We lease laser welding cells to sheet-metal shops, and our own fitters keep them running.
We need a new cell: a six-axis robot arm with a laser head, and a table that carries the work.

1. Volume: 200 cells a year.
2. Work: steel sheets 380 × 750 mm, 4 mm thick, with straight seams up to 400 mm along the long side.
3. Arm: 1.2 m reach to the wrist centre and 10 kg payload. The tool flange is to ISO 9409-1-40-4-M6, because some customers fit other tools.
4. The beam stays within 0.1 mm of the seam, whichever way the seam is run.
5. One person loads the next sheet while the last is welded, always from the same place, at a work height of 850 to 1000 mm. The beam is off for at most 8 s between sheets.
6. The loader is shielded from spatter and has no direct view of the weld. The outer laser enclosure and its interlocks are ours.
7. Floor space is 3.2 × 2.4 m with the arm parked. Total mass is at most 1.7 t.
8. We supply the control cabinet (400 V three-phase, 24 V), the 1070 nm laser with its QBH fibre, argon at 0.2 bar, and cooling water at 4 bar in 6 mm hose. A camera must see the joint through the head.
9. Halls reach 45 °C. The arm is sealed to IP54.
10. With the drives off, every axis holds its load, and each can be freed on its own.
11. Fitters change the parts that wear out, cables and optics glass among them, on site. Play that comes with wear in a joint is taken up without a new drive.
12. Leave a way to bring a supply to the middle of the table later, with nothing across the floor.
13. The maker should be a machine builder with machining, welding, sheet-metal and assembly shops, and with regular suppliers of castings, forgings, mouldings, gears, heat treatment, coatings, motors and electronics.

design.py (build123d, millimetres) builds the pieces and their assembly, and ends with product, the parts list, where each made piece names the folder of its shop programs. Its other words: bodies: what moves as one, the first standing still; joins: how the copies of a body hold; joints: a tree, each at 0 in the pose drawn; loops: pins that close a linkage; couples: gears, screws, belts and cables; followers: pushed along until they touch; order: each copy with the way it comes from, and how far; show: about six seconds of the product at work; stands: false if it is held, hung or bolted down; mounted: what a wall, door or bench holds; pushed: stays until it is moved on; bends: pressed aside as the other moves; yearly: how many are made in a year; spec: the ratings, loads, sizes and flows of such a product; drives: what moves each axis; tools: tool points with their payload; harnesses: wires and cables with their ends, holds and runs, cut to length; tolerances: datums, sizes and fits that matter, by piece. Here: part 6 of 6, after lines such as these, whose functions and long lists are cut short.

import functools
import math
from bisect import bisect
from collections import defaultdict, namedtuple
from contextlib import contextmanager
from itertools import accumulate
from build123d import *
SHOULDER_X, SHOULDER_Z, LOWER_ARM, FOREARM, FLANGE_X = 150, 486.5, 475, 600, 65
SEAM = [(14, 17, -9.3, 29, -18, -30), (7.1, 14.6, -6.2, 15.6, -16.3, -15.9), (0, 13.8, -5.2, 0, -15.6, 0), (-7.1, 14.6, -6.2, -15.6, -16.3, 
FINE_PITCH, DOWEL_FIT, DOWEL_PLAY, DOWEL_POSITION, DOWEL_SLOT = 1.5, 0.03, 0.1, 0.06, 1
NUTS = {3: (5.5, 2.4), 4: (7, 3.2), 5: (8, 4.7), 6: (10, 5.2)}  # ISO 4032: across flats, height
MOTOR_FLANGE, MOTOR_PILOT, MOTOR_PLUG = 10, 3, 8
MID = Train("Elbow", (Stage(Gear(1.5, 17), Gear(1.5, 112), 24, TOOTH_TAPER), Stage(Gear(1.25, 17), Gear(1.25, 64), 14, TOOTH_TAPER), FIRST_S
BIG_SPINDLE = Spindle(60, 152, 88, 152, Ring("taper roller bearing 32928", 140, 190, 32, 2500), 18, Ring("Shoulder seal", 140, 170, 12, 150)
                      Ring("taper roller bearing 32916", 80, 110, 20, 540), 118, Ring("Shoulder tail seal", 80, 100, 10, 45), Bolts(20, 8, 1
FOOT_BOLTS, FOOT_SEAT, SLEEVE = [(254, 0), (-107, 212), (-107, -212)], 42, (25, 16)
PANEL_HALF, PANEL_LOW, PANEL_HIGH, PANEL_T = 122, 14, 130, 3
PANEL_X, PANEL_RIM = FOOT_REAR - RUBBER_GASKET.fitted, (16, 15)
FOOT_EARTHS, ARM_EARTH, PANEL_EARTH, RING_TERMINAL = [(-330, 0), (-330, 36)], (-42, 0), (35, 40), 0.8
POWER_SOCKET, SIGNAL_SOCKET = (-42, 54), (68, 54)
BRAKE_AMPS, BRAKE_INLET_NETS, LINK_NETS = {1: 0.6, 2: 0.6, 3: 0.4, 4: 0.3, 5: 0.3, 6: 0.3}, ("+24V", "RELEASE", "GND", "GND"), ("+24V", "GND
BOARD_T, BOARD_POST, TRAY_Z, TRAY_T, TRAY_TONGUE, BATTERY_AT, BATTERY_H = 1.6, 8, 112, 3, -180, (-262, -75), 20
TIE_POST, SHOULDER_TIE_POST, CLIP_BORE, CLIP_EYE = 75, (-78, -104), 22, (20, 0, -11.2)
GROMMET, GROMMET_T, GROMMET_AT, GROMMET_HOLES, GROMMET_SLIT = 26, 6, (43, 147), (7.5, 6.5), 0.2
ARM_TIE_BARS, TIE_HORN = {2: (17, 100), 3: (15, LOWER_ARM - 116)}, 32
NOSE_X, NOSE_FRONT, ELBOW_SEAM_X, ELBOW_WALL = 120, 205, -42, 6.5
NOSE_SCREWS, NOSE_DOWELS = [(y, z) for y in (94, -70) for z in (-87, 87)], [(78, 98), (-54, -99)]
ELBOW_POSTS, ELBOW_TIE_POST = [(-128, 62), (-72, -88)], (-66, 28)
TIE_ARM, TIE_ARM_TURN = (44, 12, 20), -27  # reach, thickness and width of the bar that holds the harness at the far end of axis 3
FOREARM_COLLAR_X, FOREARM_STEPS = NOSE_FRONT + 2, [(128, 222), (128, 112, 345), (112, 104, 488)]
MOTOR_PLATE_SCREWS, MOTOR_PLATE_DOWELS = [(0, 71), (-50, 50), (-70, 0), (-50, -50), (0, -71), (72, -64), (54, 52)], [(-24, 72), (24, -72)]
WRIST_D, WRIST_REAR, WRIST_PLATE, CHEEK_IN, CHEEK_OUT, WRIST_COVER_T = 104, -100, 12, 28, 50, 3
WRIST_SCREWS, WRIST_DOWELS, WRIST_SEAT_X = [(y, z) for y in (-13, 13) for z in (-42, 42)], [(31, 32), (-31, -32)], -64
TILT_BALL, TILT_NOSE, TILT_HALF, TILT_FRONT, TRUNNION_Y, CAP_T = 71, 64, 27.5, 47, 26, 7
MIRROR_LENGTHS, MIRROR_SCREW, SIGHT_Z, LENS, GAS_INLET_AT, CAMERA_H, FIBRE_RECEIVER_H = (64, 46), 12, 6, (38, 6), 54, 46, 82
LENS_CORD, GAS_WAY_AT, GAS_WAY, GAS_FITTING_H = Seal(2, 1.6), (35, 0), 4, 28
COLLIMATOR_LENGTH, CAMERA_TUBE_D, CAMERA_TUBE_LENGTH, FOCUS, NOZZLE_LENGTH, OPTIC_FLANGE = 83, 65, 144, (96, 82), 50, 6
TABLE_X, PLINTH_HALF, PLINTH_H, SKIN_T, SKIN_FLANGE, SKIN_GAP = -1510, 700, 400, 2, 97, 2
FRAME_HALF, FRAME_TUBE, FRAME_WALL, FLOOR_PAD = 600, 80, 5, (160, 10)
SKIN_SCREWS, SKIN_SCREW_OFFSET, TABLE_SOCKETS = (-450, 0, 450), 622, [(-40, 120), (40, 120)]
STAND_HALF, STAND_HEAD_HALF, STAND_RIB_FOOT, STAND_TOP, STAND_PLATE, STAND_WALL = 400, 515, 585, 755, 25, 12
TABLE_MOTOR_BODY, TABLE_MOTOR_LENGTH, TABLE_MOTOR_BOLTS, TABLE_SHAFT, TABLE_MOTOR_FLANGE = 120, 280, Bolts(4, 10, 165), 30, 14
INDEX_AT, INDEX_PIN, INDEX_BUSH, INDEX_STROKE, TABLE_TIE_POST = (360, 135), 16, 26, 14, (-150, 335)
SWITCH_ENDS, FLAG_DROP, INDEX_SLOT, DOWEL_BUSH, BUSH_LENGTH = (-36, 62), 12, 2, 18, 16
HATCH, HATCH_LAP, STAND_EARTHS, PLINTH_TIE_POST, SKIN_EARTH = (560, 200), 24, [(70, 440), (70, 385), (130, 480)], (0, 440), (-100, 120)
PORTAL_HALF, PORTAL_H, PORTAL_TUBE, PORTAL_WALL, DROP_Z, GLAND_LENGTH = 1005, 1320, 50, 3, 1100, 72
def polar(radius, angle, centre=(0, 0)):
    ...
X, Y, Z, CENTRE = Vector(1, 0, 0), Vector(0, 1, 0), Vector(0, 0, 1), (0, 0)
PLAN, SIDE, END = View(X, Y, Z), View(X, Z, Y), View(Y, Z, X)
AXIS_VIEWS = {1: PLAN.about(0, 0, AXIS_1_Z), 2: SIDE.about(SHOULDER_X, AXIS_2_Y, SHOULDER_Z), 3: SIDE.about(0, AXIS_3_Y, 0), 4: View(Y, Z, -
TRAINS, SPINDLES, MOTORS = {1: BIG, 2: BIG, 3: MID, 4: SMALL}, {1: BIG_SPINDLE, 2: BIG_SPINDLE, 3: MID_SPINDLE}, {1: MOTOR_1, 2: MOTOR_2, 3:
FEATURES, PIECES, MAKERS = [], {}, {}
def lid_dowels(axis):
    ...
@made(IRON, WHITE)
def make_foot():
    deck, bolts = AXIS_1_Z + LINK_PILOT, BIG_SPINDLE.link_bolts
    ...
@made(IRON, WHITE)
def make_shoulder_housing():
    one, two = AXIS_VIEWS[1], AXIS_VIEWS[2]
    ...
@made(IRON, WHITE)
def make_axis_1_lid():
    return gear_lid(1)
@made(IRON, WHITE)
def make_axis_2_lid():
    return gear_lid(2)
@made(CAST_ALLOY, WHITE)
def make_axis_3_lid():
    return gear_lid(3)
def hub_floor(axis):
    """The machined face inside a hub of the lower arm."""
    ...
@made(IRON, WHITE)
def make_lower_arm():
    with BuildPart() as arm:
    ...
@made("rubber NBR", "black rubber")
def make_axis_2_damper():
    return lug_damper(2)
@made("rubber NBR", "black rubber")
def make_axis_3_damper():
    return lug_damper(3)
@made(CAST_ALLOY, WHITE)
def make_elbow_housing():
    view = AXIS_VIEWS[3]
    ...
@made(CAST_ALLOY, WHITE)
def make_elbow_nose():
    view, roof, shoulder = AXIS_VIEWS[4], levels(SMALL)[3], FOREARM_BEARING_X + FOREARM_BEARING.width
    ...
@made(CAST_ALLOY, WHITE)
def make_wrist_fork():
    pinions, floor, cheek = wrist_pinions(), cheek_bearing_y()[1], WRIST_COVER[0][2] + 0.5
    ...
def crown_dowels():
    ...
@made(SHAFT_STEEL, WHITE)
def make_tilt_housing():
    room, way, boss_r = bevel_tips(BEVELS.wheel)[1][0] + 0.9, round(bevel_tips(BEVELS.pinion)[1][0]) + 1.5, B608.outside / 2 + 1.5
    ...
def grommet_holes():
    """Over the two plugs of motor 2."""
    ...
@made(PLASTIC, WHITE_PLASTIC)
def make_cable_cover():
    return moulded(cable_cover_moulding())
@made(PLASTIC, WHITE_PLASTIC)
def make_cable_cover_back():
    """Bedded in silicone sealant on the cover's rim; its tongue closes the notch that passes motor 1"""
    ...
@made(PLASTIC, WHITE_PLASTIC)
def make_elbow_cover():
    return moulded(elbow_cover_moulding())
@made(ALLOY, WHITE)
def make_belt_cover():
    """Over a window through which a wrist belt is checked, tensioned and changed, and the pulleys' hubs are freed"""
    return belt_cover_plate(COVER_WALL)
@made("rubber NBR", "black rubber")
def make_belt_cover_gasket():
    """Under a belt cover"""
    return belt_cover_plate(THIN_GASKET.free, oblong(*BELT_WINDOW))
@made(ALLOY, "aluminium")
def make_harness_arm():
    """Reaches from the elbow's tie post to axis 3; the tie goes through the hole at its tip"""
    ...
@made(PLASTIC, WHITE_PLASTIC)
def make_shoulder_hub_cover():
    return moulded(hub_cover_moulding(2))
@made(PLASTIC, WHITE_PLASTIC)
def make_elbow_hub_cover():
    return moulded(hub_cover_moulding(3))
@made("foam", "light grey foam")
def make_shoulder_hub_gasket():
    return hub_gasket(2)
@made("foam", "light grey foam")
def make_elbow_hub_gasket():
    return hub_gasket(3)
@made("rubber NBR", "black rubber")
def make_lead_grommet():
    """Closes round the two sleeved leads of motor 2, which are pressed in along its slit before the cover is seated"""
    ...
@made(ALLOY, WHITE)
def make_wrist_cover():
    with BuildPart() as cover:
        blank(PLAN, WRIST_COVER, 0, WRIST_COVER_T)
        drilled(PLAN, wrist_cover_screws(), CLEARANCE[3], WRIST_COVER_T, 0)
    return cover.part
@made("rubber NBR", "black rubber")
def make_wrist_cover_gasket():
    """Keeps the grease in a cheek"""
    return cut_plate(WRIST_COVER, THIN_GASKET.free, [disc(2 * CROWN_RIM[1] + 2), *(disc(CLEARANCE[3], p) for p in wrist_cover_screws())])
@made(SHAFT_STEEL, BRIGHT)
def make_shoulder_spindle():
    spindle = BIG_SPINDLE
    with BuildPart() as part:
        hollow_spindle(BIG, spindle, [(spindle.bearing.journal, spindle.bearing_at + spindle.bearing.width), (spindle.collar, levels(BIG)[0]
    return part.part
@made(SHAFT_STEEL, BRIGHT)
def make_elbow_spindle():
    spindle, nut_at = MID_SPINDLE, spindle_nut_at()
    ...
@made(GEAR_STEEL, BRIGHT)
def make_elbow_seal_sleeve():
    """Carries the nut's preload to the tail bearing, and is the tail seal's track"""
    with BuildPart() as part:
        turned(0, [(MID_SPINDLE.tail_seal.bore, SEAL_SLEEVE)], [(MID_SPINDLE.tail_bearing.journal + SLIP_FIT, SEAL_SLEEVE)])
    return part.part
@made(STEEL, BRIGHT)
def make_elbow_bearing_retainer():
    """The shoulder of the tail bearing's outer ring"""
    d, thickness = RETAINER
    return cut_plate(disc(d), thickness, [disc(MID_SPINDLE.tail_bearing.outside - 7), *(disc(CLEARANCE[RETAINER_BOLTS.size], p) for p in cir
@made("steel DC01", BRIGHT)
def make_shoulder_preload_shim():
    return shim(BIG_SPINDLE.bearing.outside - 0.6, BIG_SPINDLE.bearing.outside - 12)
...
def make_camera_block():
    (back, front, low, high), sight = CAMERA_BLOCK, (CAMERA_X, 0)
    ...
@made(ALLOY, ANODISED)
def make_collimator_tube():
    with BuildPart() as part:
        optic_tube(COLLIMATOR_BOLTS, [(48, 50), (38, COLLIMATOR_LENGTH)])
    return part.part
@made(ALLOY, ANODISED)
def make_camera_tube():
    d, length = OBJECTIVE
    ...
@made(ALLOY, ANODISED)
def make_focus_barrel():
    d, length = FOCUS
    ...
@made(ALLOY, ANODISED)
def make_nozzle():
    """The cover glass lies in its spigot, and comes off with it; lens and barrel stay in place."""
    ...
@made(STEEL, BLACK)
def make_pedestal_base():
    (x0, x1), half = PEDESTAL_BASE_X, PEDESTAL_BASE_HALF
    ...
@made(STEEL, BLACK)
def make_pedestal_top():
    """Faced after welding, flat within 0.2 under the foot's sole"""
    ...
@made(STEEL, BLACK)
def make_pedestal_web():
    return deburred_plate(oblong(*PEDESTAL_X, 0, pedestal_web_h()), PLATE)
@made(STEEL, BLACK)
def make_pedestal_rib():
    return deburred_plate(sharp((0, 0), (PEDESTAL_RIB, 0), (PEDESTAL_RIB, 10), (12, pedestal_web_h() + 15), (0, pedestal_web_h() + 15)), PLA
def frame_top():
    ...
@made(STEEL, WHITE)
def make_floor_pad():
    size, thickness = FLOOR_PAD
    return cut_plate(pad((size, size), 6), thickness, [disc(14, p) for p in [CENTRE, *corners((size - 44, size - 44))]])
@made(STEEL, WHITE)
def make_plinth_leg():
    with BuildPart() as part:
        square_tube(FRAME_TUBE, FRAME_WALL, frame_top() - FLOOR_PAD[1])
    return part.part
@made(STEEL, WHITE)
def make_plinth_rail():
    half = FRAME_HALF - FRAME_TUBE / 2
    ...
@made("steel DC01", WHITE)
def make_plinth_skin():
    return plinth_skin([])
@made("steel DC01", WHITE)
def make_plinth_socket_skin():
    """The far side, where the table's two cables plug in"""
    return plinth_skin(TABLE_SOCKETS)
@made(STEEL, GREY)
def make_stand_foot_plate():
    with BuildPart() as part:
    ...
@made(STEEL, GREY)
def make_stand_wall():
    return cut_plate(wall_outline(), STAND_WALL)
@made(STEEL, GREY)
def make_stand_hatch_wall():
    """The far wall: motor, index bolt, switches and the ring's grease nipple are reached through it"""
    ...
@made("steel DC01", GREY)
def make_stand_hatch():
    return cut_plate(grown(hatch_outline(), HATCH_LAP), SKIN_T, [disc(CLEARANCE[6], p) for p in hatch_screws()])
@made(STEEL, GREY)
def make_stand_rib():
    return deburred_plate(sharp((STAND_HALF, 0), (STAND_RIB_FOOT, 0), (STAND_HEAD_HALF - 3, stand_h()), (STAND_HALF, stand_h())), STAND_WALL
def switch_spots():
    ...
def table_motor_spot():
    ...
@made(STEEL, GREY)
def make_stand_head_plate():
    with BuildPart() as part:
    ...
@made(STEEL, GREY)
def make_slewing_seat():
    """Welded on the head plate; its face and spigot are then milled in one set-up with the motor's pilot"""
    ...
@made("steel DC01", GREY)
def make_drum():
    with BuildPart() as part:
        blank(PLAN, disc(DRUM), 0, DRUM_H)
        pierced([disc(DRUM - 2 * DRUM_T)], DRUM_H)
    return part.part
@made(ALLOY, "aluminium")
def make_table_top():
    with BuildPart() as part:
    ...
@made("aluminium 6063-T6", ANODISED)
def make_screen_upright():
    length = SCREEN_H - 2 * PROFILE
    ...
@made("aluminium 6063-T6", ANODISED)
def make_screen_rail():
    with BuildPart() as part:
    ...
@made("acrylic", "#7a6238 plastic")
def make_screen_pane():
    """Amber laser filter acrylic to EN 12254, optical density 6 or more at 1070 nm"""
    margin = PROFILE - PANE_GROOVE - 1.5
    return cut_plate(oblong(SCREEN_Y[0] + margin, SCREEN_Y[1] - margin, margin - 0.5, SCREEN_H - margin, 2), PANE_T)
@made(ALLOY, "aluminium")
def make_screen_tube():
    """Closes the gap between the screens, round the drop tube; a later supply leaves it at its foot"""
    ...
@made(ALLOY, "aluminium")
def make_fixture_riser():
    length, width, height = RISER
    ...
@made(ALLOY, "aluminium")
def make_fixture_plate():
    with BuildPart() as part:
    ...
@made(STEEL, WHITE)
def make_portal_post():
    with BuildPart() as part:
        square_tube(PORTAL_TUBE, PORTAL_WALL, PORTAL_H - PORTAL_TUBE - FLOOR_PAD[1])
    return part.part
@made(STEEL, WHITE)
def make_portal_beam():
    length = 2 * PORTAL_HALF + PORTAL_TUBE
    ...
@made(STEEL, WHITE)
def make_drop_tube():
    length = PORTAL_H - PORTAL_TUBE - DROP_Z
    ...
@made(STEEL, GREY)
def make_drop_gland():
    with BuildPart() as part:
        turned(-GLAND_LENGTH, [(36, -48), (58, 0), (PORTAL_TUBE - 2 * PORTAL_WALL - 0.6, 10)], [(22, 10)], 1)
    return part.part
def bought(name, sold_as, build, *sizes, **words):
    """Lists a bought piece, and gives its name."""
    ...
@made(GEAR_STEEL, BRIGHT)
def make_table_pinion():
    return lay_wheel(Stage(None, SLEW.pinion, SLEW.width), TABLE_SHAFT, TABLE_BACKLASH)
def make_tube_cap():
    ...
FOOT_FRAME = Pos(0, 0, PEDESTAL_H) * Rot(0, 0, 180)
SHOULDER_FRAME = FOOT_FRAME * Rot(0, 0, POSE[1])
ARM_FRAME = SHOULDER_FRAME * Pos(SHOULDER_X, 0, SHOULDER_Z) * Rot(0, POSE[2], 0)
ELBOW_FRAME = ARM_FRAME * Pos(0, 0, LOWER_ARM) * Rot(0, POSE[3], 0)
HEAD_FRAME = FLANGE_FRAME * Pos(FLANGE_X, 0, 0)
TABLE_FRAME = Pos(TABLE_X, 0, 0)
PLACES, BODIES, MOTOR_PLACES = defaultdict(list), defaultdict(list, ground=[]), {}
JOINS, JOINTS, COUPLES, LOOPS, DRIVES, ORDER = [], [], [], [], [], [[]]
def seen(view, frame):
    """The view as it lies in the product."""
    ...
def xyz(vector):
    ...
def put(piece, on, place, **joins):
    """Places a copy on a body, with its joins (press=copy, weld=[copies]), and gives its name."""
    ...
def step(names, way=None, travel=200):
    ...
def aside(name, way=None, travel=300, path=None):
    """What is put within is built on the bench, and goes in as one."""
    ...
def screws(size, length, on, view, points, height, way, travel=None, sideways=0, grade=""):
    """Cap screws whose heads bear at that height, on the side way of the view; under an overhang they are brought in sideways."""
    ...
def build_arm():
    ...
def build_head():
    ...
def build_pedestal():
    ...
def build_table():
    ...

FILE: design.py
def build_portal():
    plan, side, on, ends = seen(PLAN, TABLE_FRAME), seen(SIDE, TABLE_FRAME), "ground", [(0, -PORTAL_HALF), (0, PORTAL_HALF)]
    level, half = (0, PORTAL_H - PORTAL_TUBE / 2), PORTAL_HALF + PORTAL_TUBE / 2
    beam = step(put("Portal beam", on, side.seat(level, -half)))
    legs = step([put("Portal post", on, plan.seat(p, FLOOR_PAD[1]), weld=beam) for p in ends], -Z)
    step([put("Floor pad", on, plan.seat(p, 0), weld=leg) for p, leg in zip(ends, legs)], -Z)
    drop = step(put("Drop tube", on, plan.seat(CENTRE, DROP_Z), weld=beam), -Z)
    step(put("Drop gland", on, plan.seat(CENTRE, DROP_Z), weld=drop), -Z)
    for way in (1, -1):
        step(put(bought("Tube cap", "plastic end plug for square tube 50 x 3", make_tube_cap, material="HDPE", finish="light grey plastic"), on, side.seat(level, way * half, way), press=beam), side.n * way)


build_pedestal()
build_table()
with aside("portal", Z):
    build_portal()
with aside("arm", Z):
    build_arm()
screws(16, 70, "ground", seen(PLAN, FOOT_FRAME), FOOT_BOLTS, FOOT_SEAT, 1, sideways=300)
build_head()


# ================================================================ Wiring

# The cabinet holds the drives, the brake contactors and the two-channel stop circuit; its cables end at the sockets of foot and plinth.
# 400 V, three phases an axis, from the cabinet's drives: 3.5 A, 4.5 A and 1.8 A for axes 1 to 3, 0.7 A for each of axes 4 to 6, 1.8 A for the table.
# Each inlet's leading PE contact goes to an earth screw of foot or stand, and a strap from there to the inlet's panel; each motor and the lower arm have a PE core.
# 24 V, 2.5 A for the brakes: the contactors' RELEASE line frees all six, or a button of the brake release board frees one; 36 V suppressors let them close in 25 ms.
# A stop (category 1) halts the motors, drops RELEASE and then cuts the drives.
# 24 V, 0.3 A for the measuring board, with its RS-422 link; it excites and reads the six resolvers, and without the 24 V pulses them from its 7.2 V battery (0.2 mA) to count turns.
# 24 V from the cabinet for the table's brake (0.4 A), index bolt (1 A), its contact and the two station switches; the cabinet reads the table's resolver.
# Every 24 V wire that lies with the phases is insulated for 600 V like them, and in each motor's Mini-Fit plug two empty cavities lie between the phases and the brake.
# Through the spindles the wires and the thin screened pairs lie loose and greased, and are clamped with each axis at the middle of its range.
# They run straight for 290 mm along axis 1, 170 along axis 2 and 230 along axis 3, and so twist by 650 degrees a metre at most.

PHASE_WIRES = {1: (18, 3.5), 2: (18, 4.5), 3: (20, 1.8), 4: (22, 0.7), 5: (22, 0.7), 6: (22, 0.7), 7: (20, 1.8)}  # AWG and amps; axis 7 is the table
POWER_PLUG, POWER_PINS, SEALED_PINS = "Mini-Fit 2x4", (1, 5, 2, 6, 4, 8), (1, 2, 3, "PE", 4, 5)  # U, V, W, PE and the brake's two
CORE_COLOURS, SCREENED_D = ("white", "brown", "green", "yellow", "grey", "pink"), {"1x2": 2.9, "3": 4, "3x2": 5}


def at(frame, *point):
    return xyz((frame * Pos(*point)).position)


def toward(frame, *way):
    return xyz(((frame * Pos(*way)).position - frame.position).normalized())


def led(frame, *points):
    return [at(frame, *point) for point in points]


def hold(frame, point, along, **more):
    return {**more, "at": at(frame, *point), "along": toward(frame, *along)}


def end_on(copy, by, frame, point, out, row=None, **more):
    return {"on": copy, "by": by, "at": at(frame, *point), "out": toward(frame, *out), **({"row": toward(frame, *row)} if row else {}), **more}


def motor_ends(axis):
    (stator, place), motor = MOTOR_PLACES[axis], MOTORS[axis]
    power, resolver = ("M12 power 6", "M12 12") if axis == 2 else (POWER_PLUG, "JST PHD 10")  # those of motor 2 lie in the open, and are sealed
    plugs = {f"power{axis}": power, f"resolver{axis}": resolver}
    return {name: end_on(stator, by, place, (motor.square / 2 + MOTOR_PLUG, 0, z), X, Y, keyed="axis number on a marker sleeve") for (name, by), z in zip(plugs.items(), motor.sockets)}


def motor_pins(axis):
    return [f"power{axis}.{pin}" for pin in (SEALED_PINS if axis == 2 else POWER_PINS)]


def motor_wires(axis, sources):
    """U, V, W and PE, from their four sources."""
    gauge, amps = PHASE_WIRES[axis]
    cores = [(f"U{axis}", "brown", amps), (f"V{axis}", "black", amps), (f"W{axis}", "grey", amps), ("PE", "green-yellow", 0)]
    return [[net, source, pin, f"AWG{gauge} flex 600 V {colour}", load] for source, pin, (net, colour, load) in zip(sources, motor_pins(axis), cores)]


def earth_wire(start, end):
    return ["PE", start, end, "AWG16 flex 600 V green-yellow"]


def screened(kind, start, end, nets, pins, end_pins):
    """The last net is the screen's drain wire."""
    cores = [[net, str(a), str(b), colour, 0.3 if net == "+24V" else 0.05] for net, a, b, colour in zip(nets, pins, end_pins, [*CORE_COLOURS[: len(nets) - 1], "screen"])]
    return {"kind": f"{kind}x0.14 screened robot cable", "d": SCREENED_D[kind], "from": start, "to": end, "cores": cores}


def resolver_pairs(start, axis):
    """One twisted, screened pair for each winding."""
    return [screened("1x2", start, f"resolver{axis}", [resolver_nets(axis)[pin - 1] for pin in pins], pins, pins) for pins in ((1, 2, 7), (3, 4, 8), (5, 6, 9))]


def arm_harness():
    foot, shoulder, arm, elbow, brakes = FOOT_FRAME, SHOULDER_FRAME, ARM_FRAME, ELBOW_FRAME, "Brake release board-1"
    ends = {"socket": end_on("Connector plate-1", "heavy-duty 41", foot, (PANEL_X - PANEL_T + 20, *POWER_SOCKET), X, drawn="Motor power socket-1", amps=16),
            "brakes_in": {"board": brakes, "ref": "J1"}, "brakes_out": {"board": brakes, "ref": "J2"},
            "foot_earth": end_on("Earth screw-4", "ring M5", foot, (*FOOT_EARTHS[0], TRAY_Z), -Y, -Z),
            "arm_earth": end_on("Earth screw-6", "ring M5", arm, SIDE.at(ARM_EARTH, hub_floor(2)), Z, -Y)}
    # Cavities 26 to 36 of the inlet stay empty, between the 400 V and the 24 V
    wires = [[net, f"socket.{37 + k}", f"brakes_in.{k + 1}", f"AWG20 flex PTFE 600 V {colour}", 2.5] for k, (net, colour) in enumerate(zip(BRAKE_INLET_NETS, ("red", "orange", "blue", "blue")))]
    wires += [earth_wire("socket.PE", "foot_earth.1"), earth_wire("socket.25", "arm_earth.1")]
    for axis, amps in BRAKE_AMPS.items():
        ends |= {**motor_ends(axis), f"input{axis}": {"board": "Measuring board-1", "ref": f"J{axis}", "keyed": "axis number on a marker sleeve"}}
        gauge, (plus, minus) = f"AWG{22 if axis == 2 else 24} flex PTFE 600 V", motor_pins(axis)[4:]
        wires += motor_wires(axis, [f"socket.{4 * axis + k}" for k in range(-3, 1)])
        wires += [[f"BRAKE{axis}", f"brakes_out.{axis}", plus, f"{gauge} red", amps], ["GND", f"brakes_out.{axis + 6}", minus, f"{gauge} blue", amps]]
    holds = {"fork": hold(foot, (-275, -5, 36), (1, 0.3, 0)),
             "foot": hold(PLACES["Cable clip"][0], CLIP_EYE, Y, by="Cable clip-1"),
             "shoulder": hold(PLACES["Cable clip"][1], CLIP_EYE, Y, by="Cable clip-2"),
             "arm_low": hold(arm, (0.5, -176, ARM_TIE_BARS[2][1] + TIE_HORN / 2), Z, tie="Lower arm-1"),
             "arm_high": hold(arm, (-1.5, -176, ARM_TIE_BARS[3][1] + TIE_HORN / 2), Z, tie="Lower arm-1"),
             "elbow": hold(elbow, AXIS_VIEWS[3].at(polar(TIE_ARM[0] + 10, TIE_ARM_TURN, ELBOW_TIE_POST), MID.top + TIE_POST + TIE_ARM[2] / 2), Y, tie="Harness arm-1")}
    for name, spot in zip(("power2", "resolver2"), grommet_holes()):
        ends[name]["after"] = "@cable cover"
        holds[f"{name}_grommet"] = hold(PLACES["Lead grommet"][0], (*spot, GROMMET_T / 2), Z, by="Lead grommet-1", after="@cable cover")
    runs = [["socket", 95, "fork"], ["brakes_in", 125, *led(foot, (-318, -55, 72)), "fork"], ["brakes_out", 145, *led(foot, (-322, 50, 82), (-312, 5, 50)), "fork"],
            {"via": ["fork", 330, *led(foot, (-256, 40, 24), (-258, 110, 18), (-236, 138, 16), (-214, 110, 16), (-216, 45, 18)), "foot"], "cover": "braid"},  # a loop, so that the connector plate can be drawn out
            ["foot_earth", 235, *led(foot, (-328, -35, 92), (-290, -35, 65), (-235, -5, 48)), "foot"], ["arm_earth", 150, *led(arm, (-34, -145, 28), (-16, -170, 70)), "arm_low"],
            *([f"input{axis}", length, "foot"] for axis, length in zip(MOTORS, (140, 130, 125, 120, 120, 125))),
            ["foot", 690, *led(foot, (-100, 10, 28), (-38, 0, 18), (0, 0, 55), (0, 0, 160), (0, 0, 290), (0, 0, 345)), *led(shoulder, (-8, 45, 385), (18, 95, 370)), "shoulder"],
            {"via": ["shoulder", 325, *led(shoulder, (72, 120, 440), (30, 115, 450), (-40, 65, 365), (-80, 40, 332)), "power1"], "cover": "sleeve"},
            ["shoulder", 335, *led(shoulder, (76, 112, 445), (35, 100, 470), (-35, 60, 400), (-80, 40, 354)), "resolver1"],
            {"via": ["shoulder", 134, *led(shoulder, (105, 86, 416), (148, 73, 414)), "power2_grommet", 36, "power2"], "cover": "grey sleeve"},
            {"via": ["shoulder", 128, *led(shoulder, (105, 105, 416), (148, 99, 414)), "resolver2_grommet", 42, "resolver2"], "cover": "sleeve"},
            ["shoulder", 490, *led(shoulder, (115, 100, 452), (SHOULDER_X, 40, SHOULDER_Z)), *led(arm, (0, -130, 0), (0, -172, 34)), "arm_low"],
            {"via": ["arm_low", 262, "arm_high"], "cover": "braid"},
            ["arm_high", 370, *led(arm, (0, -192, 418), (0, -208, 450), (0, -180, LOWER_ARM)), *led(elbow, (0, -110, 0), (-5, -40, 1)), "elbow"],
            {"via": ["elbow", 175, *led(elbow, (-36, 86, 24), (-72, 78, 58), (-98, 50, 56)), "power3"], "cover": "sleeve"},
            ["elbow", 185, *led(elbow, (-34, 94, 20), (-70, 98, 54), (-100, 74, 52)), "resolver3"],
            {"via": ["elbow", 185, *led(elbow, (-22, 92, 34), (2, 94, 80), (40, 84, 84)), "power4"], "cover": "sleeve"},
            ["elbow", 160, *led(elbow, (-24, 86, 32), (-12, 84, 72), (18, 82, 76)), "resolver4"],
            {"via": ["elbow", 150, *led(elbow, (-20, 94, -20), (-4, 86, -66)), "power5"], "cover": "sleeve"},
            ["elbow", 145, *led(elbow, (-28, 88, -16), (-26, 82, -64)), "resolver5"],
            {"via": ["elbow", 120, *led(elbow, (-18, 82, 24), (-10, 78, 64)), "power6"], "cover": "sleeve"},
            ["elbow", 125, *led(elbow, (-26, 82, 22), (-32, 76, 64)), "resolver6"]]
    return {"name": "Arm", "after": "@forearm", "ends": ends, "holds": holds, "runs": runs, "wires": wires, "cables": [pair for axis in MOTORS for pair in resolver_pairs(f"input{axis}", axis)]}


def foot_harnesses():
    foot, board = FOOT_FRAME, "Measuring board-1"
    link = {"socket": end_on("Connector plate-1", "M23 12", foot, (PANEL_X - PANEL_T + 14, *SIGNAL_SOCKET), X, drawn="Signal socket-1"), "board": {"board": board, "ref": "J7"}}
    battery = {"pack": end_on("Backup battery-1", "lead", foot, (*BATTERY_AT, TRAY_Z - TRAY_T - BATTERY_H), -Z, X), "board": {"board": board, "ref": "J8"}}
    strap = {"panel": end_on("Earth stud-2", "ring M5", foot, (PANEL_X + NUTS[5][1], *PANEL_EARTH), Z, X), "foot": end_on("Earth screw-5", "ring M5", foot, (*FOOT_EARTHS[1], TRAY_Z), Y, -Z)}
    return [{"name": "Link", "after": "@connector plate", "ends": link, "runs": [["socket", 330, *led(foot, (-310, 66, 42), (-276, 82, 38), (-274, 118, 34), (-302, 116, 28), (-306, 80, 44)), "board"]], "cables": [screened("3x2", "socket", "board", LINK_NETS, range(1, 8), range(1, 8))]},
            {"name": "Panel earth", "after": "@connector plate", "ends": strap, "runs": [["panel", 190, *led(foot, (-345, 35, 66), (-335, 50, 30), (-335, 95, 40), (-328, 95, 85)), "foot"]], "wires": [earth_wire("panel.1", "foot.1")]},
            {"name": "Battery", "after": "Backup battery-1", "ends": battery, "runs": [["pack", 75, "board"]],
             "wires": [["BATTERY", "pack.1", "board.1", "AWG26 red", 0.02], ["GND", "pack.2", "board.2", "AWG26 black", 0.02]]}]

def table_harnesses():
    frame, skin, (_, y), low = TABLE_FRAME, "Plinth socket skin-1", table_motor_spot(), STAND_TOP - TABLE_MOTOR_LENGTH - MOTOR_PLUG
    power, signal = ((-u, PLINTH_HALF - 14, z) for u, z in TABLE_SOCKETS)
    coil, contact = (end_on("Index bolt solenoid-1", "lead", frame, (*polar(6, 90 * side, polar(*INDEX_AT)), STAND_TOP - 36), -Z, X) for side in (1, -1))
    ties = [{"post": hold(frame, (TABLE_TIE_POST[0], TABLE_TIE_POST[1] + side * 8.5, 640), (-1, 0, 1), tie="Spacer M6x115-1"),
             "low": hold(frame, (PLINTH_TIE_POST[0] + side * 10.5, PLINTH_TIE_POST[1], 305), (0, -1, 1), tie="Spacer M6x115-2")} for side in (1, -1)]
    earths = [end_on(f"Earth screw-{k}", "ring M5", frame, (*p, frame_top()), way, -Z) for k, (p, way) in enumerate(zip(STAND_EARTHS, (-X, -Y, Y)), 1)]
    plus, minus = motor_pins(7)[4:]
    loads = (("BRAKE7", "A", plus, "red", 0.4), ("GND", "B", minus, "blue", 0.4), ("BOLT", "C", "bolt.1", "red", 1), ("GND", "D", "bolt.2", "blue", 1))
    return [{"name": "Table power", "after": "@socket skin", "holds": ties[0],
             "ends": {"socket": end_on(skin, "M23 8", frame, power, -Y, drawn="Table power socket-1", fitted_in_place=True), "power7": end_on("Table motor-1", POWER_PLUG, frame, (16, y, low), -Z, X),
                      "bolt": coil, "stand_earth": earths[0], "motor_earth": earths[1]},
             "runs": [{"via": ["socket", 360, "low", 235, "power7"], "cover": "sleeve"}, {"via": ["low", 440, *led(frame, (-25, 335, 385), (-85, 335, 520)), "post", 175, "bolt"], "cover": "sleeve"},
                      ["low", 125, "stand_earth"], ["motor_earth", 140, "power7"]],
             "wires": [earth_wire("socket.PE", "stand_earth.1"), *motor_wires(7, ["socket.1", "socket.4", "socket.3", "motor_earth.1"]),
                       *([net, f"socket.{source}", pin, f"AWG22 flex PTFE 600 V {colour}", amps] for net, source, pin, colour, amps in loads)]},
            {"name": "Skin earth", "after": "@socket skin", "ends": {"skin": end_on("Earth stud-1", "ring M5", frame, (-SKIN_EARTH[0], PLINTH_HALF - SKIN_T - NUTS[5][1], SKIN_EARTH[1]), Z, -Y), "stand": earths[2]},
             "runs": [["skin", 400, *led(frame, (115, 560, 270)), "stand"]], "wires": [earth_wire("skin.1", "stand.1")]},
            {"name": "Table signals", "after": "@socket skin", "holds": ties[1],
             "ends": {"socket": end_on(skin, "M23 19", frame, signal, -Y, drawn="Table signal socket-1", fitted_in_place=True), "resolver7": end_on("Table motor-1", "JST PHD 10", frame, (-16, y, low), -Z, X),
                      **{f"switch{k}": end_on(f"Station switch-{k}", "lead", frame, (*spot, STAND_TOP + SWITCH_ENDS[0]), -Z, X) for k, spot in enumerate(switch_spots(), 1)}, "contact": contact},
             "runs": [{"via": ["socket", 360, "low", 235, "resolver7"], "cover": "sleeve"}, ["low", 435, *led(frame, (-55, 335, 385), (-100, 320, 520)), "post", 345, *led(frame, (-320, 170, 660)), "switch1"],
                      ["post", 280, *led(frame, (-292, 232, 660)), "switch2"], ["post", 170, "contact"]],
             "wires": [["+24V", "socket.14", "contact.1", "AWG24 flex red", 0.02], ["LOCKED", "socket.15", "contact.2", "AWG24 flex white", 0.02]],
             "cables": [*resolver_pairs("socket", 7), *(screened("3", "socket", f"switch{k}", (f"STATION{k}", "+24V", "0V", "GND"), range(pin, pin + 4), range(1, 5)) for k, pin in ((1, 10), (2, 16)))]}]


def head_harnesses():
    # The cell has no dress pack: fibre, camera cable and the gas and water hoses come with the laser source, on a hanger of their own,
    # and their clamps screw into the anchor threads of head plate and forearm. Only the stubs at the head's two sockets are drawn
    leads = (("Laser fibre", "Fibre receiver", FIBRE_RECEIVER_H, "fibre", 6), ("Camera cable", "Seam camera", CAMERA_H + 20, "Cat6", 5))
    return [{"name": name, "ends": {"unit": end_on(f"{unit}-1", "lead", PLACES[unit][0], (0, 0, top), Z), "away": {"by": "open", "body": "flange", "at": at(PLACES[unit][0], 0, 0, top + 20), "out": toward(PLACES[unit][0], 0, 0, -1)}},
             "runs": [["unit", 20, "away"]], "cables": [{"kind": kind, "d": d, "from": "unit", "to": "away"}]} for name, unit, top, kind, d in leads]


def copies(piece):
    shape = MAKERS[piece]()
    return [place * shape for place in PLACES[piece]]


if __name__ == "__main__":
    assembly = Compound(children=[
        *copies("Foot"),  # Foot
        *copies("Shoulder housing"),  # Shoulder housing
        *copies("Axis 1 lid"),  # Axis 1 lid
        *copies("Axis 2 lid"),  # Axis 2 lid
        *copies("Axis 3 lid"),  # Axis 3 lid
        *copies("Lower arm"),  # Lower arm
        *copies("Axis 2 damper"),  # Axis 2 damper
        *copies("Axis 3 damper"),  # Axis 3 damper
        *copies("Elbow housing"),  # Elbow housing
        *copies("Elbow nose"),  # Elbow nose
        *copies("Wrist fork"),  # Wrist fork
        *copies("Tilt housing"),  # Tilt housing
        *copies("Cable cover"),  # Cable cover
        *copies("Cable cover back"),  # Cable cover back
        *copies("Elbow cover"),  # Elbow cover
        *copies("Belt cover"),  # Belt cover
        *copies("Belt cover gasket"),  # Belt cover gasket
        *copies("Harness arm"),  # Harness arm
        *copies("Shoulder hub cover"),  # Shoulder hub cover
        *copies("Elbow hub cover"),  # Elbow hub cover
        *copies("Shoulder hub gasket"),  # Shoulder hub gasket
        *copies("Elbow hub gasket"),  # Elbow hub gasket
        *copies("Lead grommet"),  # Lead grommet
        *copies("Wrist cover"),  # Wrist cover
        *copies("Wrist cover gasket"),  # Wrist cover gasket
        *copies("Shoulder spindle"),  # Shoulder spindle
        *copies("Elbow spindle"),  # Elbow spindle
        *copies("Elbow seal sleeve"),  # Elbow seal sleeve
        *copies("Elbow bearing retainer"),  # Elbow bearing retainer
        *copies("Shoulder preload shim"),  # Shoulder preload shim
        *copies("Thrust disc 62"),  # Thrust disc 62
        *copies("Thrust disc 35"),  # Thrust disc 35
        *copies("Thrust disc 26"),  # Thrust disc 26
        *copies("Thrust disc 22"),  # Thrust disc 22
        *copies("Shoulder output wheel"),  # Shoulder output wheel
        *copies("Elbow output wheel"),  # Elbow output wheel
        *copies("Forearm output wheel"),  # Forearm output wheel
        *copies("Shoulder slow shaft"),  # Shoulder slow shaft
        *copies("Shoulder fast shaft"),  # Shoulder fast shaft
        *copies("Elbow slow shaft"),  # Elbow slow shaft
        *copies("Elbow fast shaft"),  # Elbow fast shaft
        *copies("Forearm slow shaft"),  # Forearm slow shaft
        *copies("Forearm fast shaft"),  # Forearm fast shaft
        *copies("Shoulder slow wheel"),  # Shoulder slow wheel
        *copies("Shoulder fast wheel"),  # Shoulder fast wheel
        *copies("Elbow slow wheel"),  # Elbow slow wheel
        *copies("Elbow fast wheel"),  # Elbow fast wheel
        *copies("Forearm lay wheel"),  # Forearm lay wheel
        *copies("Motor pinion"),  # Motor pinion
        *copies("Forearm motor pinion"),  # Forearm motor pinion
        *copies("Forearm"),  # Forearm
        *copies("Forearm wear sleeve"),  # Forearm wear sleeve
        *copies("Forearm tail sleeve"),  # Forearm tail sleeve
        *copies("Forearm spacer"),  # Forearm spacer
        *copies("Motor plate"),  # Motor plate
        *copies("Motor slide"),  # Motor slide
        *copies("Axis 5 pulley"),  # Axis 5 pulley
        *copies("Axis 6 pulley"),  # Axis 6 pulley
        *copies("Axis 5 drive tube"),  # Axis 5 drive tube
        *copies("Axis 6 drive shaft"),  # Axis 6 drive shaft
        *copies("Tube pinion"),  # Tube pinion
        *copies("Wrist thrust washer"),  # Wrist thrust washer
        *copies("Drive shaft pinion"),  # Drive shaft pinion
        *copies("Axis 5 wrist wheel"),  # Axis 5 wrist wheel
        *copies("Axis 6 wrist wheel"),  # Axis 6 wrist wheel
        *copies("Wrist pinion shaft"),  # Wrist pinion shaft
        *copies("Wrist plate"),  # Wrist plate
        *copies("Tilt crown wheel"),  # Tilt crown wheel
        *copies("Tilt crown hub"),  # Tilt crown hub
        *copies("Idler crown wheel"),  # Idler crown wheel
        *copies("Idler shaft"),  # Idler shaft
        *copies("Trunnion"),  # Trunnion
        *copies("Cheek shim"),  # Cheek shim
        *copies("Bevel pinion shim"),  # Bevel pinion shim
        *copies("Idler crown shim"),  # Idler crown shim
        *copies("Flange outer shim"),  # Flange outer shim
        *copies("Flange inner shim"),  # Flange inner shim
        *copies("Flange bevel wheel"),  # Flange bevel wheel
        *copies("Tool flange"),  # Tool flange
        *copies("Flange cap"),  # Flange cap
        *copies("Stop pin"),  # Stop pin
        *copies("Stop damper"),  # Stop damper
        *copies("Connector plate"),  # Connector plate
        *copies("Button guard"),  # Button guard
        *copies("Connector plate gasket"),  # Connector plate gasket
        *copies("Board bracket"),  # Board bracket
        *copies("Measuring board"),  # Measuring board
        *copies("Brake release board"),  # Brake release board
        *copies("Tool adapter"),  # Tool adapter
        *copies("Head plate"),  # Head plate
        *copies("Mirror block"),  # Mirror block
        *copies("Camera block"),  # Camera block
        *copies("Collimator tube"),  # Collimator tube
        *copies("Camera tube"),  # Camera tube
        *copies("Focus barrel"),  # Focus barrel
        *copies("Nozzle"),  # Nozzle
        *copies("Pedestal base"),  # Pedestal base
        *copies("Pedestal top"),  # Pedestal top
        *copies("Pedestal web"),  # Pedestal web
        *copies("Pedestal rib"),  # Pedestal rib
        *copies("Floor pad"),  # Floor pad
        *copies("Plinth leg"),  # Plinth leg
        *copies("Plinth rail"),  # Plinth rail
        *copies("Plinth skin"),  # Plinth skin
        *copies("Plinth socket skin"),  # Plinth socket skin
        *copies("Stand foot plate"),  # Stand foot plate
        *copies("Stand wall"),  # Stand wall
        *copies("Stand hatch wall"),  # Stand hatch wall
        *copies("Stand hatch"),  # Stand hatch
        *copies("Stand rib"),  # Stand rib
        *copies("Stand head plate"),  # Stand head plate
        *copies("Slewing seat"),  # Slewing seat
        *copies("Drum"),  # Drum
        *copies("Table top"),  # Table top
        *copies("Screen upright"),  # Screen upright
        *copies("Screen rail"),  # Screen rail
        *copies("Screen pane"),  # Screen pane
        *copies("Screen tube"),  # Screen tube
        *copies("Fixture riser"),  # Fixture riser
        *copies("Fixture plate"),  # Fixture plate
        *copies("Portal post"),  # Portal post
        *copies("Portal beam"),  # Portal beam
        *copies("Drop tube"),  # Drop tube
        *copies("Drop gland"),  # Drop gland
        *copies("Table pinion"),  # Table pinion
        *copies("Axis 1 motor rotor"),  # Axis 1 motor rotor
        *copies("Axis 1 motor stator"),  # Axis 1 motor stator
        *copies("Axis 2 motor rotor"),  # Axis 2 motor rotor
        *copies("Axis 2 motor stator"),  # Axis 2 motor stator
        *copies("Axis 3 motor rotor"),  # Axis 3 motor rotor
        *copies("Axis 3 motor stator"),  # Axis 3 motor stator
        *copies("Axis 4 motor rotor"),  # Axis 4 motor rotor
        *copies("Axis 4 motor stator"),  # Axis 4 motor stator
        *copies("Backup battery"),  # Backup battery
        *copies("Beam splitter"),  # Beam splitter
        *copies("Bearing 32916 inner ring"),  # Bearing 32916 inner ring
        *copies("Bearing 32916 outer ring"),  # Bearing 32916 outer ring
        *copies("Bearing 32928 inner ring"),  # Bearing 32928 inner ring
        *copies("Bearing 32928 outer ring"),  # Bearing 32928 outer ring
        *copies("Bearing 6000 inner ring"),  # Bearing 6000 inner ring
        *copies("Bearing 6000 outer ring"),  # Bearing 6000 outer ring
        *copies("Bearing 6001 inner ring"),  # Bearing 6001 inner ring
        *copies("Bearing 6001 outer ring"),  # Bearing 6001 outer ring
        *copies("Bearing 6002 inner ring"),  # Bearing 6002 inner ring
        *copies("Bearing 6002 outer ring"),  # Bearing 6002 outer ring
        *copies("Bearing 608 inner ring"),  # Bearing 608 inner ring
        *copies("Bearing 608 outer ring"),  # Bearing 608 outer ring
        *copies("Bearing 61808 inner ring"),  # Bearing 61808 inner ring
        *copies("Bearing 61808 outer ring"),  # Bearing 61808 outer ring
        *copies("Bearing 61909 inner ring"),  # Bearing 61909 inner ring
        *copies("Bearing 61909 outer ring"),  # Bearing 61909 outer ring
        *copies("Bearing 61914 inner ring"),  # Bearing 61914 inner ring
        *copies("Bearing 61914 outer ring"),  # Bearing 61914 outer ring
        *copies("Bearing 6202 inner ring"),  # Bearing 6202 inner ring
        *copies("Bearing 6202 outer ring"),  # Bearing 6202 outer ring
        *copies("Bearing 6205 inner ring"),  # Bearing 6205 inner ring
        *copies("Bearing 6205 outer ring"),  # Bearing 6205 outer ring
        *copies("Bearing 6302 inner ring"),  # Bearing 6302 inner ring
        *copies("Bearing 6302 outer ring"),  # Bearing 6302 outer ring
        *copies("Bearing 6305 inner ring"),  # Bearing 6305 inner ring
        *copies("Bearing 6305 outer ring"),  # Bearing 6305 outer ring
        *copies("Bearing 6802 inner ring"),  # Bearing 6802 inner ring
        *copies("Bearing 6802 outer ring"),  # Bearing 6802 outer ring
        *copies("Bearing 6803 inner ring"),  # Bearing 6803 inner ring
        *copies("Bearing 6803 outer ring"),  # Bearing 6803 outer ring
        *copies("Bearing 688 inner ring"),  # Bearing 688 inner ring
        *copies("Bearing 688 outer ring"),  # Bearing 688 outer ring
        *copies("Bearing 71906 inner ring"),  # Bearing 71906 inner ring
        *copies("Bearing 71906 outer ring"),  # Bearing 71906 outer ring
        *copies("Bearing 71911 inner ring"),  # Bearing 71911 inner ring
        *copies("Bearing 71911 outer ring"),  # Bearing 71911 outer ring
        *copies("Bearing 71918 inner ring"),  # Bearing 71918 inner ring
        *copies("Bearing 71918 outer ring"),  # Bearing 71918 outer ring
        *copies("Button cap"),  # Button cap
        *copies("Cable clip"),  # Cable clip
        *copies("Cable cover floor seal"),  # Cable cover floor seal
        *copies("Cable cover seal"),  # Cable cover seal
        *copies("Camera mirror"),  # Camera mirror
        *copies("Camera objective"),  # Camera objective
        *copies("Cheek seal"),  # Cheek seal
        *copies("Cover glass"),  # Cover glass
        *copies("Cover screw M4x10, nylon patch"),  # Cover screw M4x10, nylon patch
        *copies("Cover screw M4x12, nylon patch"),  # Cover screw M4x12, nylon patch
        *copies("Cover screw M5x12, nylon patch"),  # Cover screw M5x12, nylon patch
        *copies("Cover screw M5x8, nylon patch"),  # Cover screw M5x8, nylon patch
        *copies("Cover screw M6x12, nylon patch"),  # Cover screw M6x12, nylon patch
        *copies("Dowel 10x32"),  # Dowel 10x32
        *copies("Dowel 4x28"),  # Dowel 4x28
        *copies("Dowel 5x16"),  # Dowel 5x16
        *copies("Dowel 5x28"),  # Dowel 5x28
        *copies("Dowel 6x10"),  # Dowel 6x10
        *copies("Dowel 6x20"),  # Dowel 6x20
        *copies("Dowel 6x28"),  # Dowel 6x28
        *copies("Dowel 8x36"),  # Dowel 8x36
        *copies("Dowel bush"),  # Dowel bush
        *copies("Drive shaft seal"),  # Drive shaft seal
        *copies("Drive tube seal"),  # Drive tube seal
        *copies("Earth nut"),  # Earth nut
        *copies("Earth screw"),  # Earth screw
        *copies("Earth stud"),  # Earth stud
        *copies("Elbow cover seal"),  # Elbow cover seal
        *copies("Elbow seal"),  # Elbow seal
        *copies("Elbow spindle liner"),  # Elbow spindle liner
        *copies("Elbow tail seal"),  # Elbow tail seal
        *copies("Fibre receiver"),  # Fibre receiver
        *copies("Flag spacer"),  # Flag spacer
        *copies("Flange seal"),  # Flange seal
        *copies("Flush plug"),  # Flush plug
        *copies("Focusing lens"),  # Focusing lens
        *copies("Forearm seal"),  # Forearm seal
        *copies("Forearm tail seal"),  # Forearm tail seal
        *copies("Gas sealing ring"),  # Gas sealing ring
        *copies("Guide sleeve"),  # Guide sleeve
        *copies("Idler end washer"),  # Idler end washer
        *copies("Index bolt"),  # Index bolt
        *copies("Index bolt solenoid"),  # Index bolt solenoid
        *copies("Index bush"),  # Index bush
        *copies("Key 2x10"),  # Key 2x10
        *copies("Key 3x6"),  # Key 3x6
        *copies("Key 5x10"),  # Key 5x10
        *copies("Key 5x8"),  # Key 5x8
        *copies("Key 6x10"),  # Key 6x10
        *copies("Key 6x12"),  # Key 6x12
        *copies("Key 8x16"),  # Key 8x16
        *copies("Key 8x40"),  # Key 8x40
        *copies("Limiter sleeve M5"),  # Limiter sleeve M5
        *copies("Limiter sleeve M6"),  # Limiter sleeve M6
        *copies("Lock nut M18"),  # Lock nut M18
        *copies("Motor plug seal"),  # Motor plug seal
        *copies("Motor power socket"),  # Motor power socket
        *copies("Motor pulley 15"),  # Motor pulley 15
        *copies("Motor pulley 9"),  # Motor pulley 9
        *copies("Nozzle tip"),  # Nozzle tip
        *copies("Nut M3, thread lock"),  # Nut M3, thread lock
        *copies("Nut M4, thread lock"),  # Nut M4, thread lock
        *copies("Nut M5, thread lock"),  # Nut M5, thread lock
        *copies("Nut M6, thread lock"),  # Nut M6, thread lock
        *copies("Oil plug"),  # Oil plug
        *copies("Optics O-ring"),  # Optics O-ring
        *copies("Purge filter"),  # Purge filter
        *copies("Screw M10x30, thread lock"),  # Screw M10x30, thread lock
        *copies("Screw M10x70, thread lock"),  # Screw M10x70, thread lock
        *copies("Screw M12x45, thread lock"),  # Screw M12x45, thread lock
        *copies("Screw M12x50, thread lock"),  # Screw M12x50, thread lock
        *copies("Screw M16x70, thread lock"),  # Screw M16x70, thread lock
        *copies("Screw M3x10, thread lock"),  # Screw M3x10, thread lock
        *copies("Screw M3x12, thread lock"),  # Screw M3x12, thread lock
        *copies("Screw M3x20, thread lock"),  # Screw M3x20, thread lock
        *copies("Screw M3x30, thread lock"),  # Screw M3x30, thread lock
        *copies("Screw M3x6, thread lock"),  # Screw M3x6, thread lock
        *copies("Screw M3x8, thread lock"),  # Screw M3x8, thread lock
        *copies("Screw M4x12, thread lock"),  # Screw M4x12, thread lock
        *copies("Screw M4x14, thread lock"),  # Screw M4x14, thread lock
        *copies("Screw M4x18, thread lock"),  # Screw M4x18, thread lock
        *copies("Screw M5x12, thread lock"),  # Screw M5x12, thread lock
        *copies("Screw M5x14, thread lock"),  # Screw M5x14, thread lock
        *copies("Screw M5x18, thread lock"),  # Screw M5x18, thread lock
        *copies("Screw M5x25, thread lock"),  # Screw M5x25, thread lock
        *copies("Screw M5x35, thread lock"),  # Screw M5x35, thread lock
        *copies("Screw M5x40, thread lock"),  # Screw M5x40, thread lock
        *copies("Screw M5x60, thread lock"),  # Screw M5x60, thread lock
        *copies("Screw M6x12, thread lock"),  # Screw M6x12, thread lock
        *copies("Screw M6x14, thread lock"),  # Screw M6x14, thread lock
        *copies("Screw M6x16, thread lock"),  # Screw M6x16, thread lock
        *copies("Screw M6x20, thread lock"),  # Screw M6x20, thread lock
        *copies("Screw M6x25 12.9, thread lock"),  # Screw M6x25 12.9, thread lock
        *copies("Screw M6x25, thread lock"),  # Screw M6x25, thread lock
        *copies("Screw M6x30, thread lock"),  # Screw M6x30, thread lock
        *copies("Screw M6x60, thread lock"),  # Screw M6x60, thread lock
        *copies("Screw M8x20, thread lock"),  # Screw M8x20, thread lock
        *copies("Screw M8x25, thread lock"),  # Screw M8x25, thread lock
        *copies("Screw M8x30, thread lock"),  # Screw M8x30, thread lock
        *copies("Screw M8x35, thread lock"),  # Screw M8x35, thread lock
        *copies("Screw M8x45, thread lock"),  # Screw M8x45, thread lock
        *copies("Screw M8x70, thread lock"),  # Screw M8x70, thread lock
        *copies("Seam camera"),  # Seam camera
        *copies("Set screw M5x16, thread lock"),  # Set screw M5x16, thread lock
        *copies("Set screw M5x20, thread lock"),  # Set screw M5x20, thread lock
        *copies("Set screw M5x8, thread lock"),  # Set screw M5x8, thread lock
        *copies("Set screw M8x10, thread lock"),  # Set screw M8x10, thread lock
        *copies("Shield gas fitting"),  # Shield gas fitting
        *copies("Shoulder seal"),  # Shoulder seal
        *copies("Shoulder spindle liner"),  # Shoulder spindle liner
        *copies("Shoulder tail seal"),  # Shoulder tail seal
        *copies("Signal socket"),  # Signal socket
        *copies("Slewing inner ring"),  # Slewing inner ring
        *copies("Slewing toothed ring"),  # Slewing toothed ring
        *copies("Spacer M3x10"),  # Spacer M3x10
        *copies("Spacer M3x6"),  # Spacer M3x6
        *copies("Spacer M3x8"),  # Spacer M3x8
        *copies("Spacer M6x115"),  # Spacer M6x115
        *copies("Spacer M6x40"),  # Spacer M6x40
        *copies("Spacer M6x50"),  # Spacer M6x50
        *copies("Spacer M6x75"),  # Spacer M6x75
        *copies("Spindle nut"),  # Spindle nut
        *copies("Station switch"),  # Station switch
        *copies("Table motor"),  # Table motor
        *copies("Table motor shaft"),  # Table motor shaft
        *copies("Table power socket"),  # Table power socket
        *copies("Table signal socket"),  # Table signal socket
        *copies("Tapping screw"),  # Tapping screw
        *copies("Toggle clamp base"),  # Toggle clamp base
        *copies("Toggle clamp lever"),  # Toggle clamp lever
        *copies("Toothed belt 15"),  # Toothed belt 15
        *copies("Toothed belt 9"),  # Toothed belt 9
        *copies("Tube cap"),  # Tube cap
        *copies("Water fitting"),  # Water fitting
        *copies("Wave spring 22"),  # Wave spring 22
        *copies("Wave spring 26"),  # Wave spring 26
        *copies("Wave spring 35"),  # Wave spring 35
        *copies("Wave spring 42"),  # Wave spring 42
        *copies("Wave spring 52"),  # Wave spring 52
        *copies("Wide washer M8"),  # Wide washer M8
        *copies("Work sheet"),  # Work sheet
        *copies("Wrist motor rotor"),  # Wrist motor rotor
        *copies("Wrist motor stator"),  # Wrist motor stator
    ])


def close_tolerances():
    """The arm's dowel holes are reamed in each piece by itself, to a close position; bearing seats too large for the boring head are milled and gauged."""
    holes_at = [("Elbow nose", END, NOSE_DOWELS + MOTOR_PLATE_DOWELS, NOSE_X + 4), ("Elbow housing", END, NOSE_DOWELS[:1], NOSE_X - 4), ("Motor plate", END, MOTOR_PLATE_DOWELS[:1], NOSE_X - 4),
                ("Wrist fork", END, WRIST_DOWELS, WRIST_REAR + 4), ("Wrist plate", END, WRIST_DOWELS[:1], WRIST_REAR - 4), ("Forearm", PLAN, WRIST_DOWELS, FOREARM_STEPS[-1][-1] - 4),
                ("Tilt crown hub", PLAN, crown_dowels(), TRUNNION_Y + 4), ("Tilt housing", SIDE, crown_dowels()[:1], TRUNNION_Y - 4)]
    for axis in SPINDLES:
        train, view, points = TRAINS[axis], AXIS_VIEWS[axis], lid_dowels(axis)
        holes_at += [(f"{train.name} housing", view, points, train.floor + 4), (f"Axis {axis} lid", view, points[:1], train.floor - 4)]
    drawings = {}
    for piece, view, points, height in holes_at:
        drawings.setdefault(piece, {"features": []})["features"] += [{"at": xyz(view.at(p, height)), "position": DOWEL_POSITION} for p in points]
    seats = [(f"Axis {axis} lid", axis, spindle.bearing, spindle.bearing_at) for axis, spindle in SPINDLES.items()] + [("Shoulder housing", axis, BIG_SPINDLE.tail_bearing, BIG_SPINDLE.tail_at) for axis in (1, 2)]
    for piece, axis, ring, start in seats:
        drawings[piece]["features"].append({"at": xyz(AXIS_VIEWS[axis].at(CENTRE, start + ring.width / 2)), "d": ring.alloy_seat if axis == 3 else ring.seat, "size": "JS7"})
    return drawings


def pose(*angles, table=0, bolt=0, seconds=1):
    return {"move": {**{f"axis {k}": angle for k, angle in enumerate(angles, 1)}, "table": table, "index bolt": bolt}, "seconds": seconds}

product = {
    "name": "Six-axis industrial robot arm with turntable, laser welding cell",
    "yearly": 200,
    "pieces": PIECES,
    "bodies": BODIES,
    "joins": JOINS,
    "joints": JOINTS,
    "couples": COUPLES,
    "loops": LOOPS,
    "followers": [{"joint": "stop pin", "between": ["Stop pin-1", "Axis 1 lid-1"], "pushed": True}],
    "bends": [["Stop damper-1", "Stop pin-1"]],
    "drives": sorted(DRIVES, key=lambda drive: drive["joint"]),
    "tools": [{"on": "Tool flange-1", "at": xyz(HEAD_FRAME.position), "payload_kg": 10}],
    "harnesses": [arm_harness(), *foot_harnesses(), *table_harnesses(), *head_harnesses()],
    "tolerances": close_tolerances(),
    "order": ORDER[0],
    "show": [pose(*SEAM[0], bolt=INDEX_STROKE), *({**pose(*angles, bolt=INDEX_STROKE, seconds=0.35), "steady": True} for angles in SEAM[1:]),
             pose(-14, -10, 0, 0, 0, 0, seconds=0.6), pose(-60, -20, 10, 90, 45, 120), pose(-60, 10, -40, 0, -30, 0, table=180, seconds=1.6), pose(0, 0, 0, 0, 0, 0, table=180, bolt=INDEX_STROKE)],
    "stands": False,
    "mounted": ["Pedestal base-1", *(f"Floor pad-{k}" for k in range(1, 7))],
    # The arm's 250 kg, and an estimate of 1250 kg for pedestal, table, portal and head.
    # IP54 is the arm's rating.
    "spec": {"grams": 1500000, "volts": 400, "watts": 1200, "ip": 54, "ambient": 45,
             "flows": [{"of": "argon", "bar": 0.2, "in": at(PLACES["Shield gas fitting"][0], 0, 0, GAS_FITTING_H - 2), "out": at(PLACES["Nozzle"][0], 0, 0, NOZZLE_LENGTH - 2), "bore": 2.5},
                       {"of": "water", "bar": 4, "in": at(PLACES["Water fitting"][0], 0, 0, 14), "out": at(PLACES["Water fitting"][1], 0, 0, 14), "bore": 4}]},
}
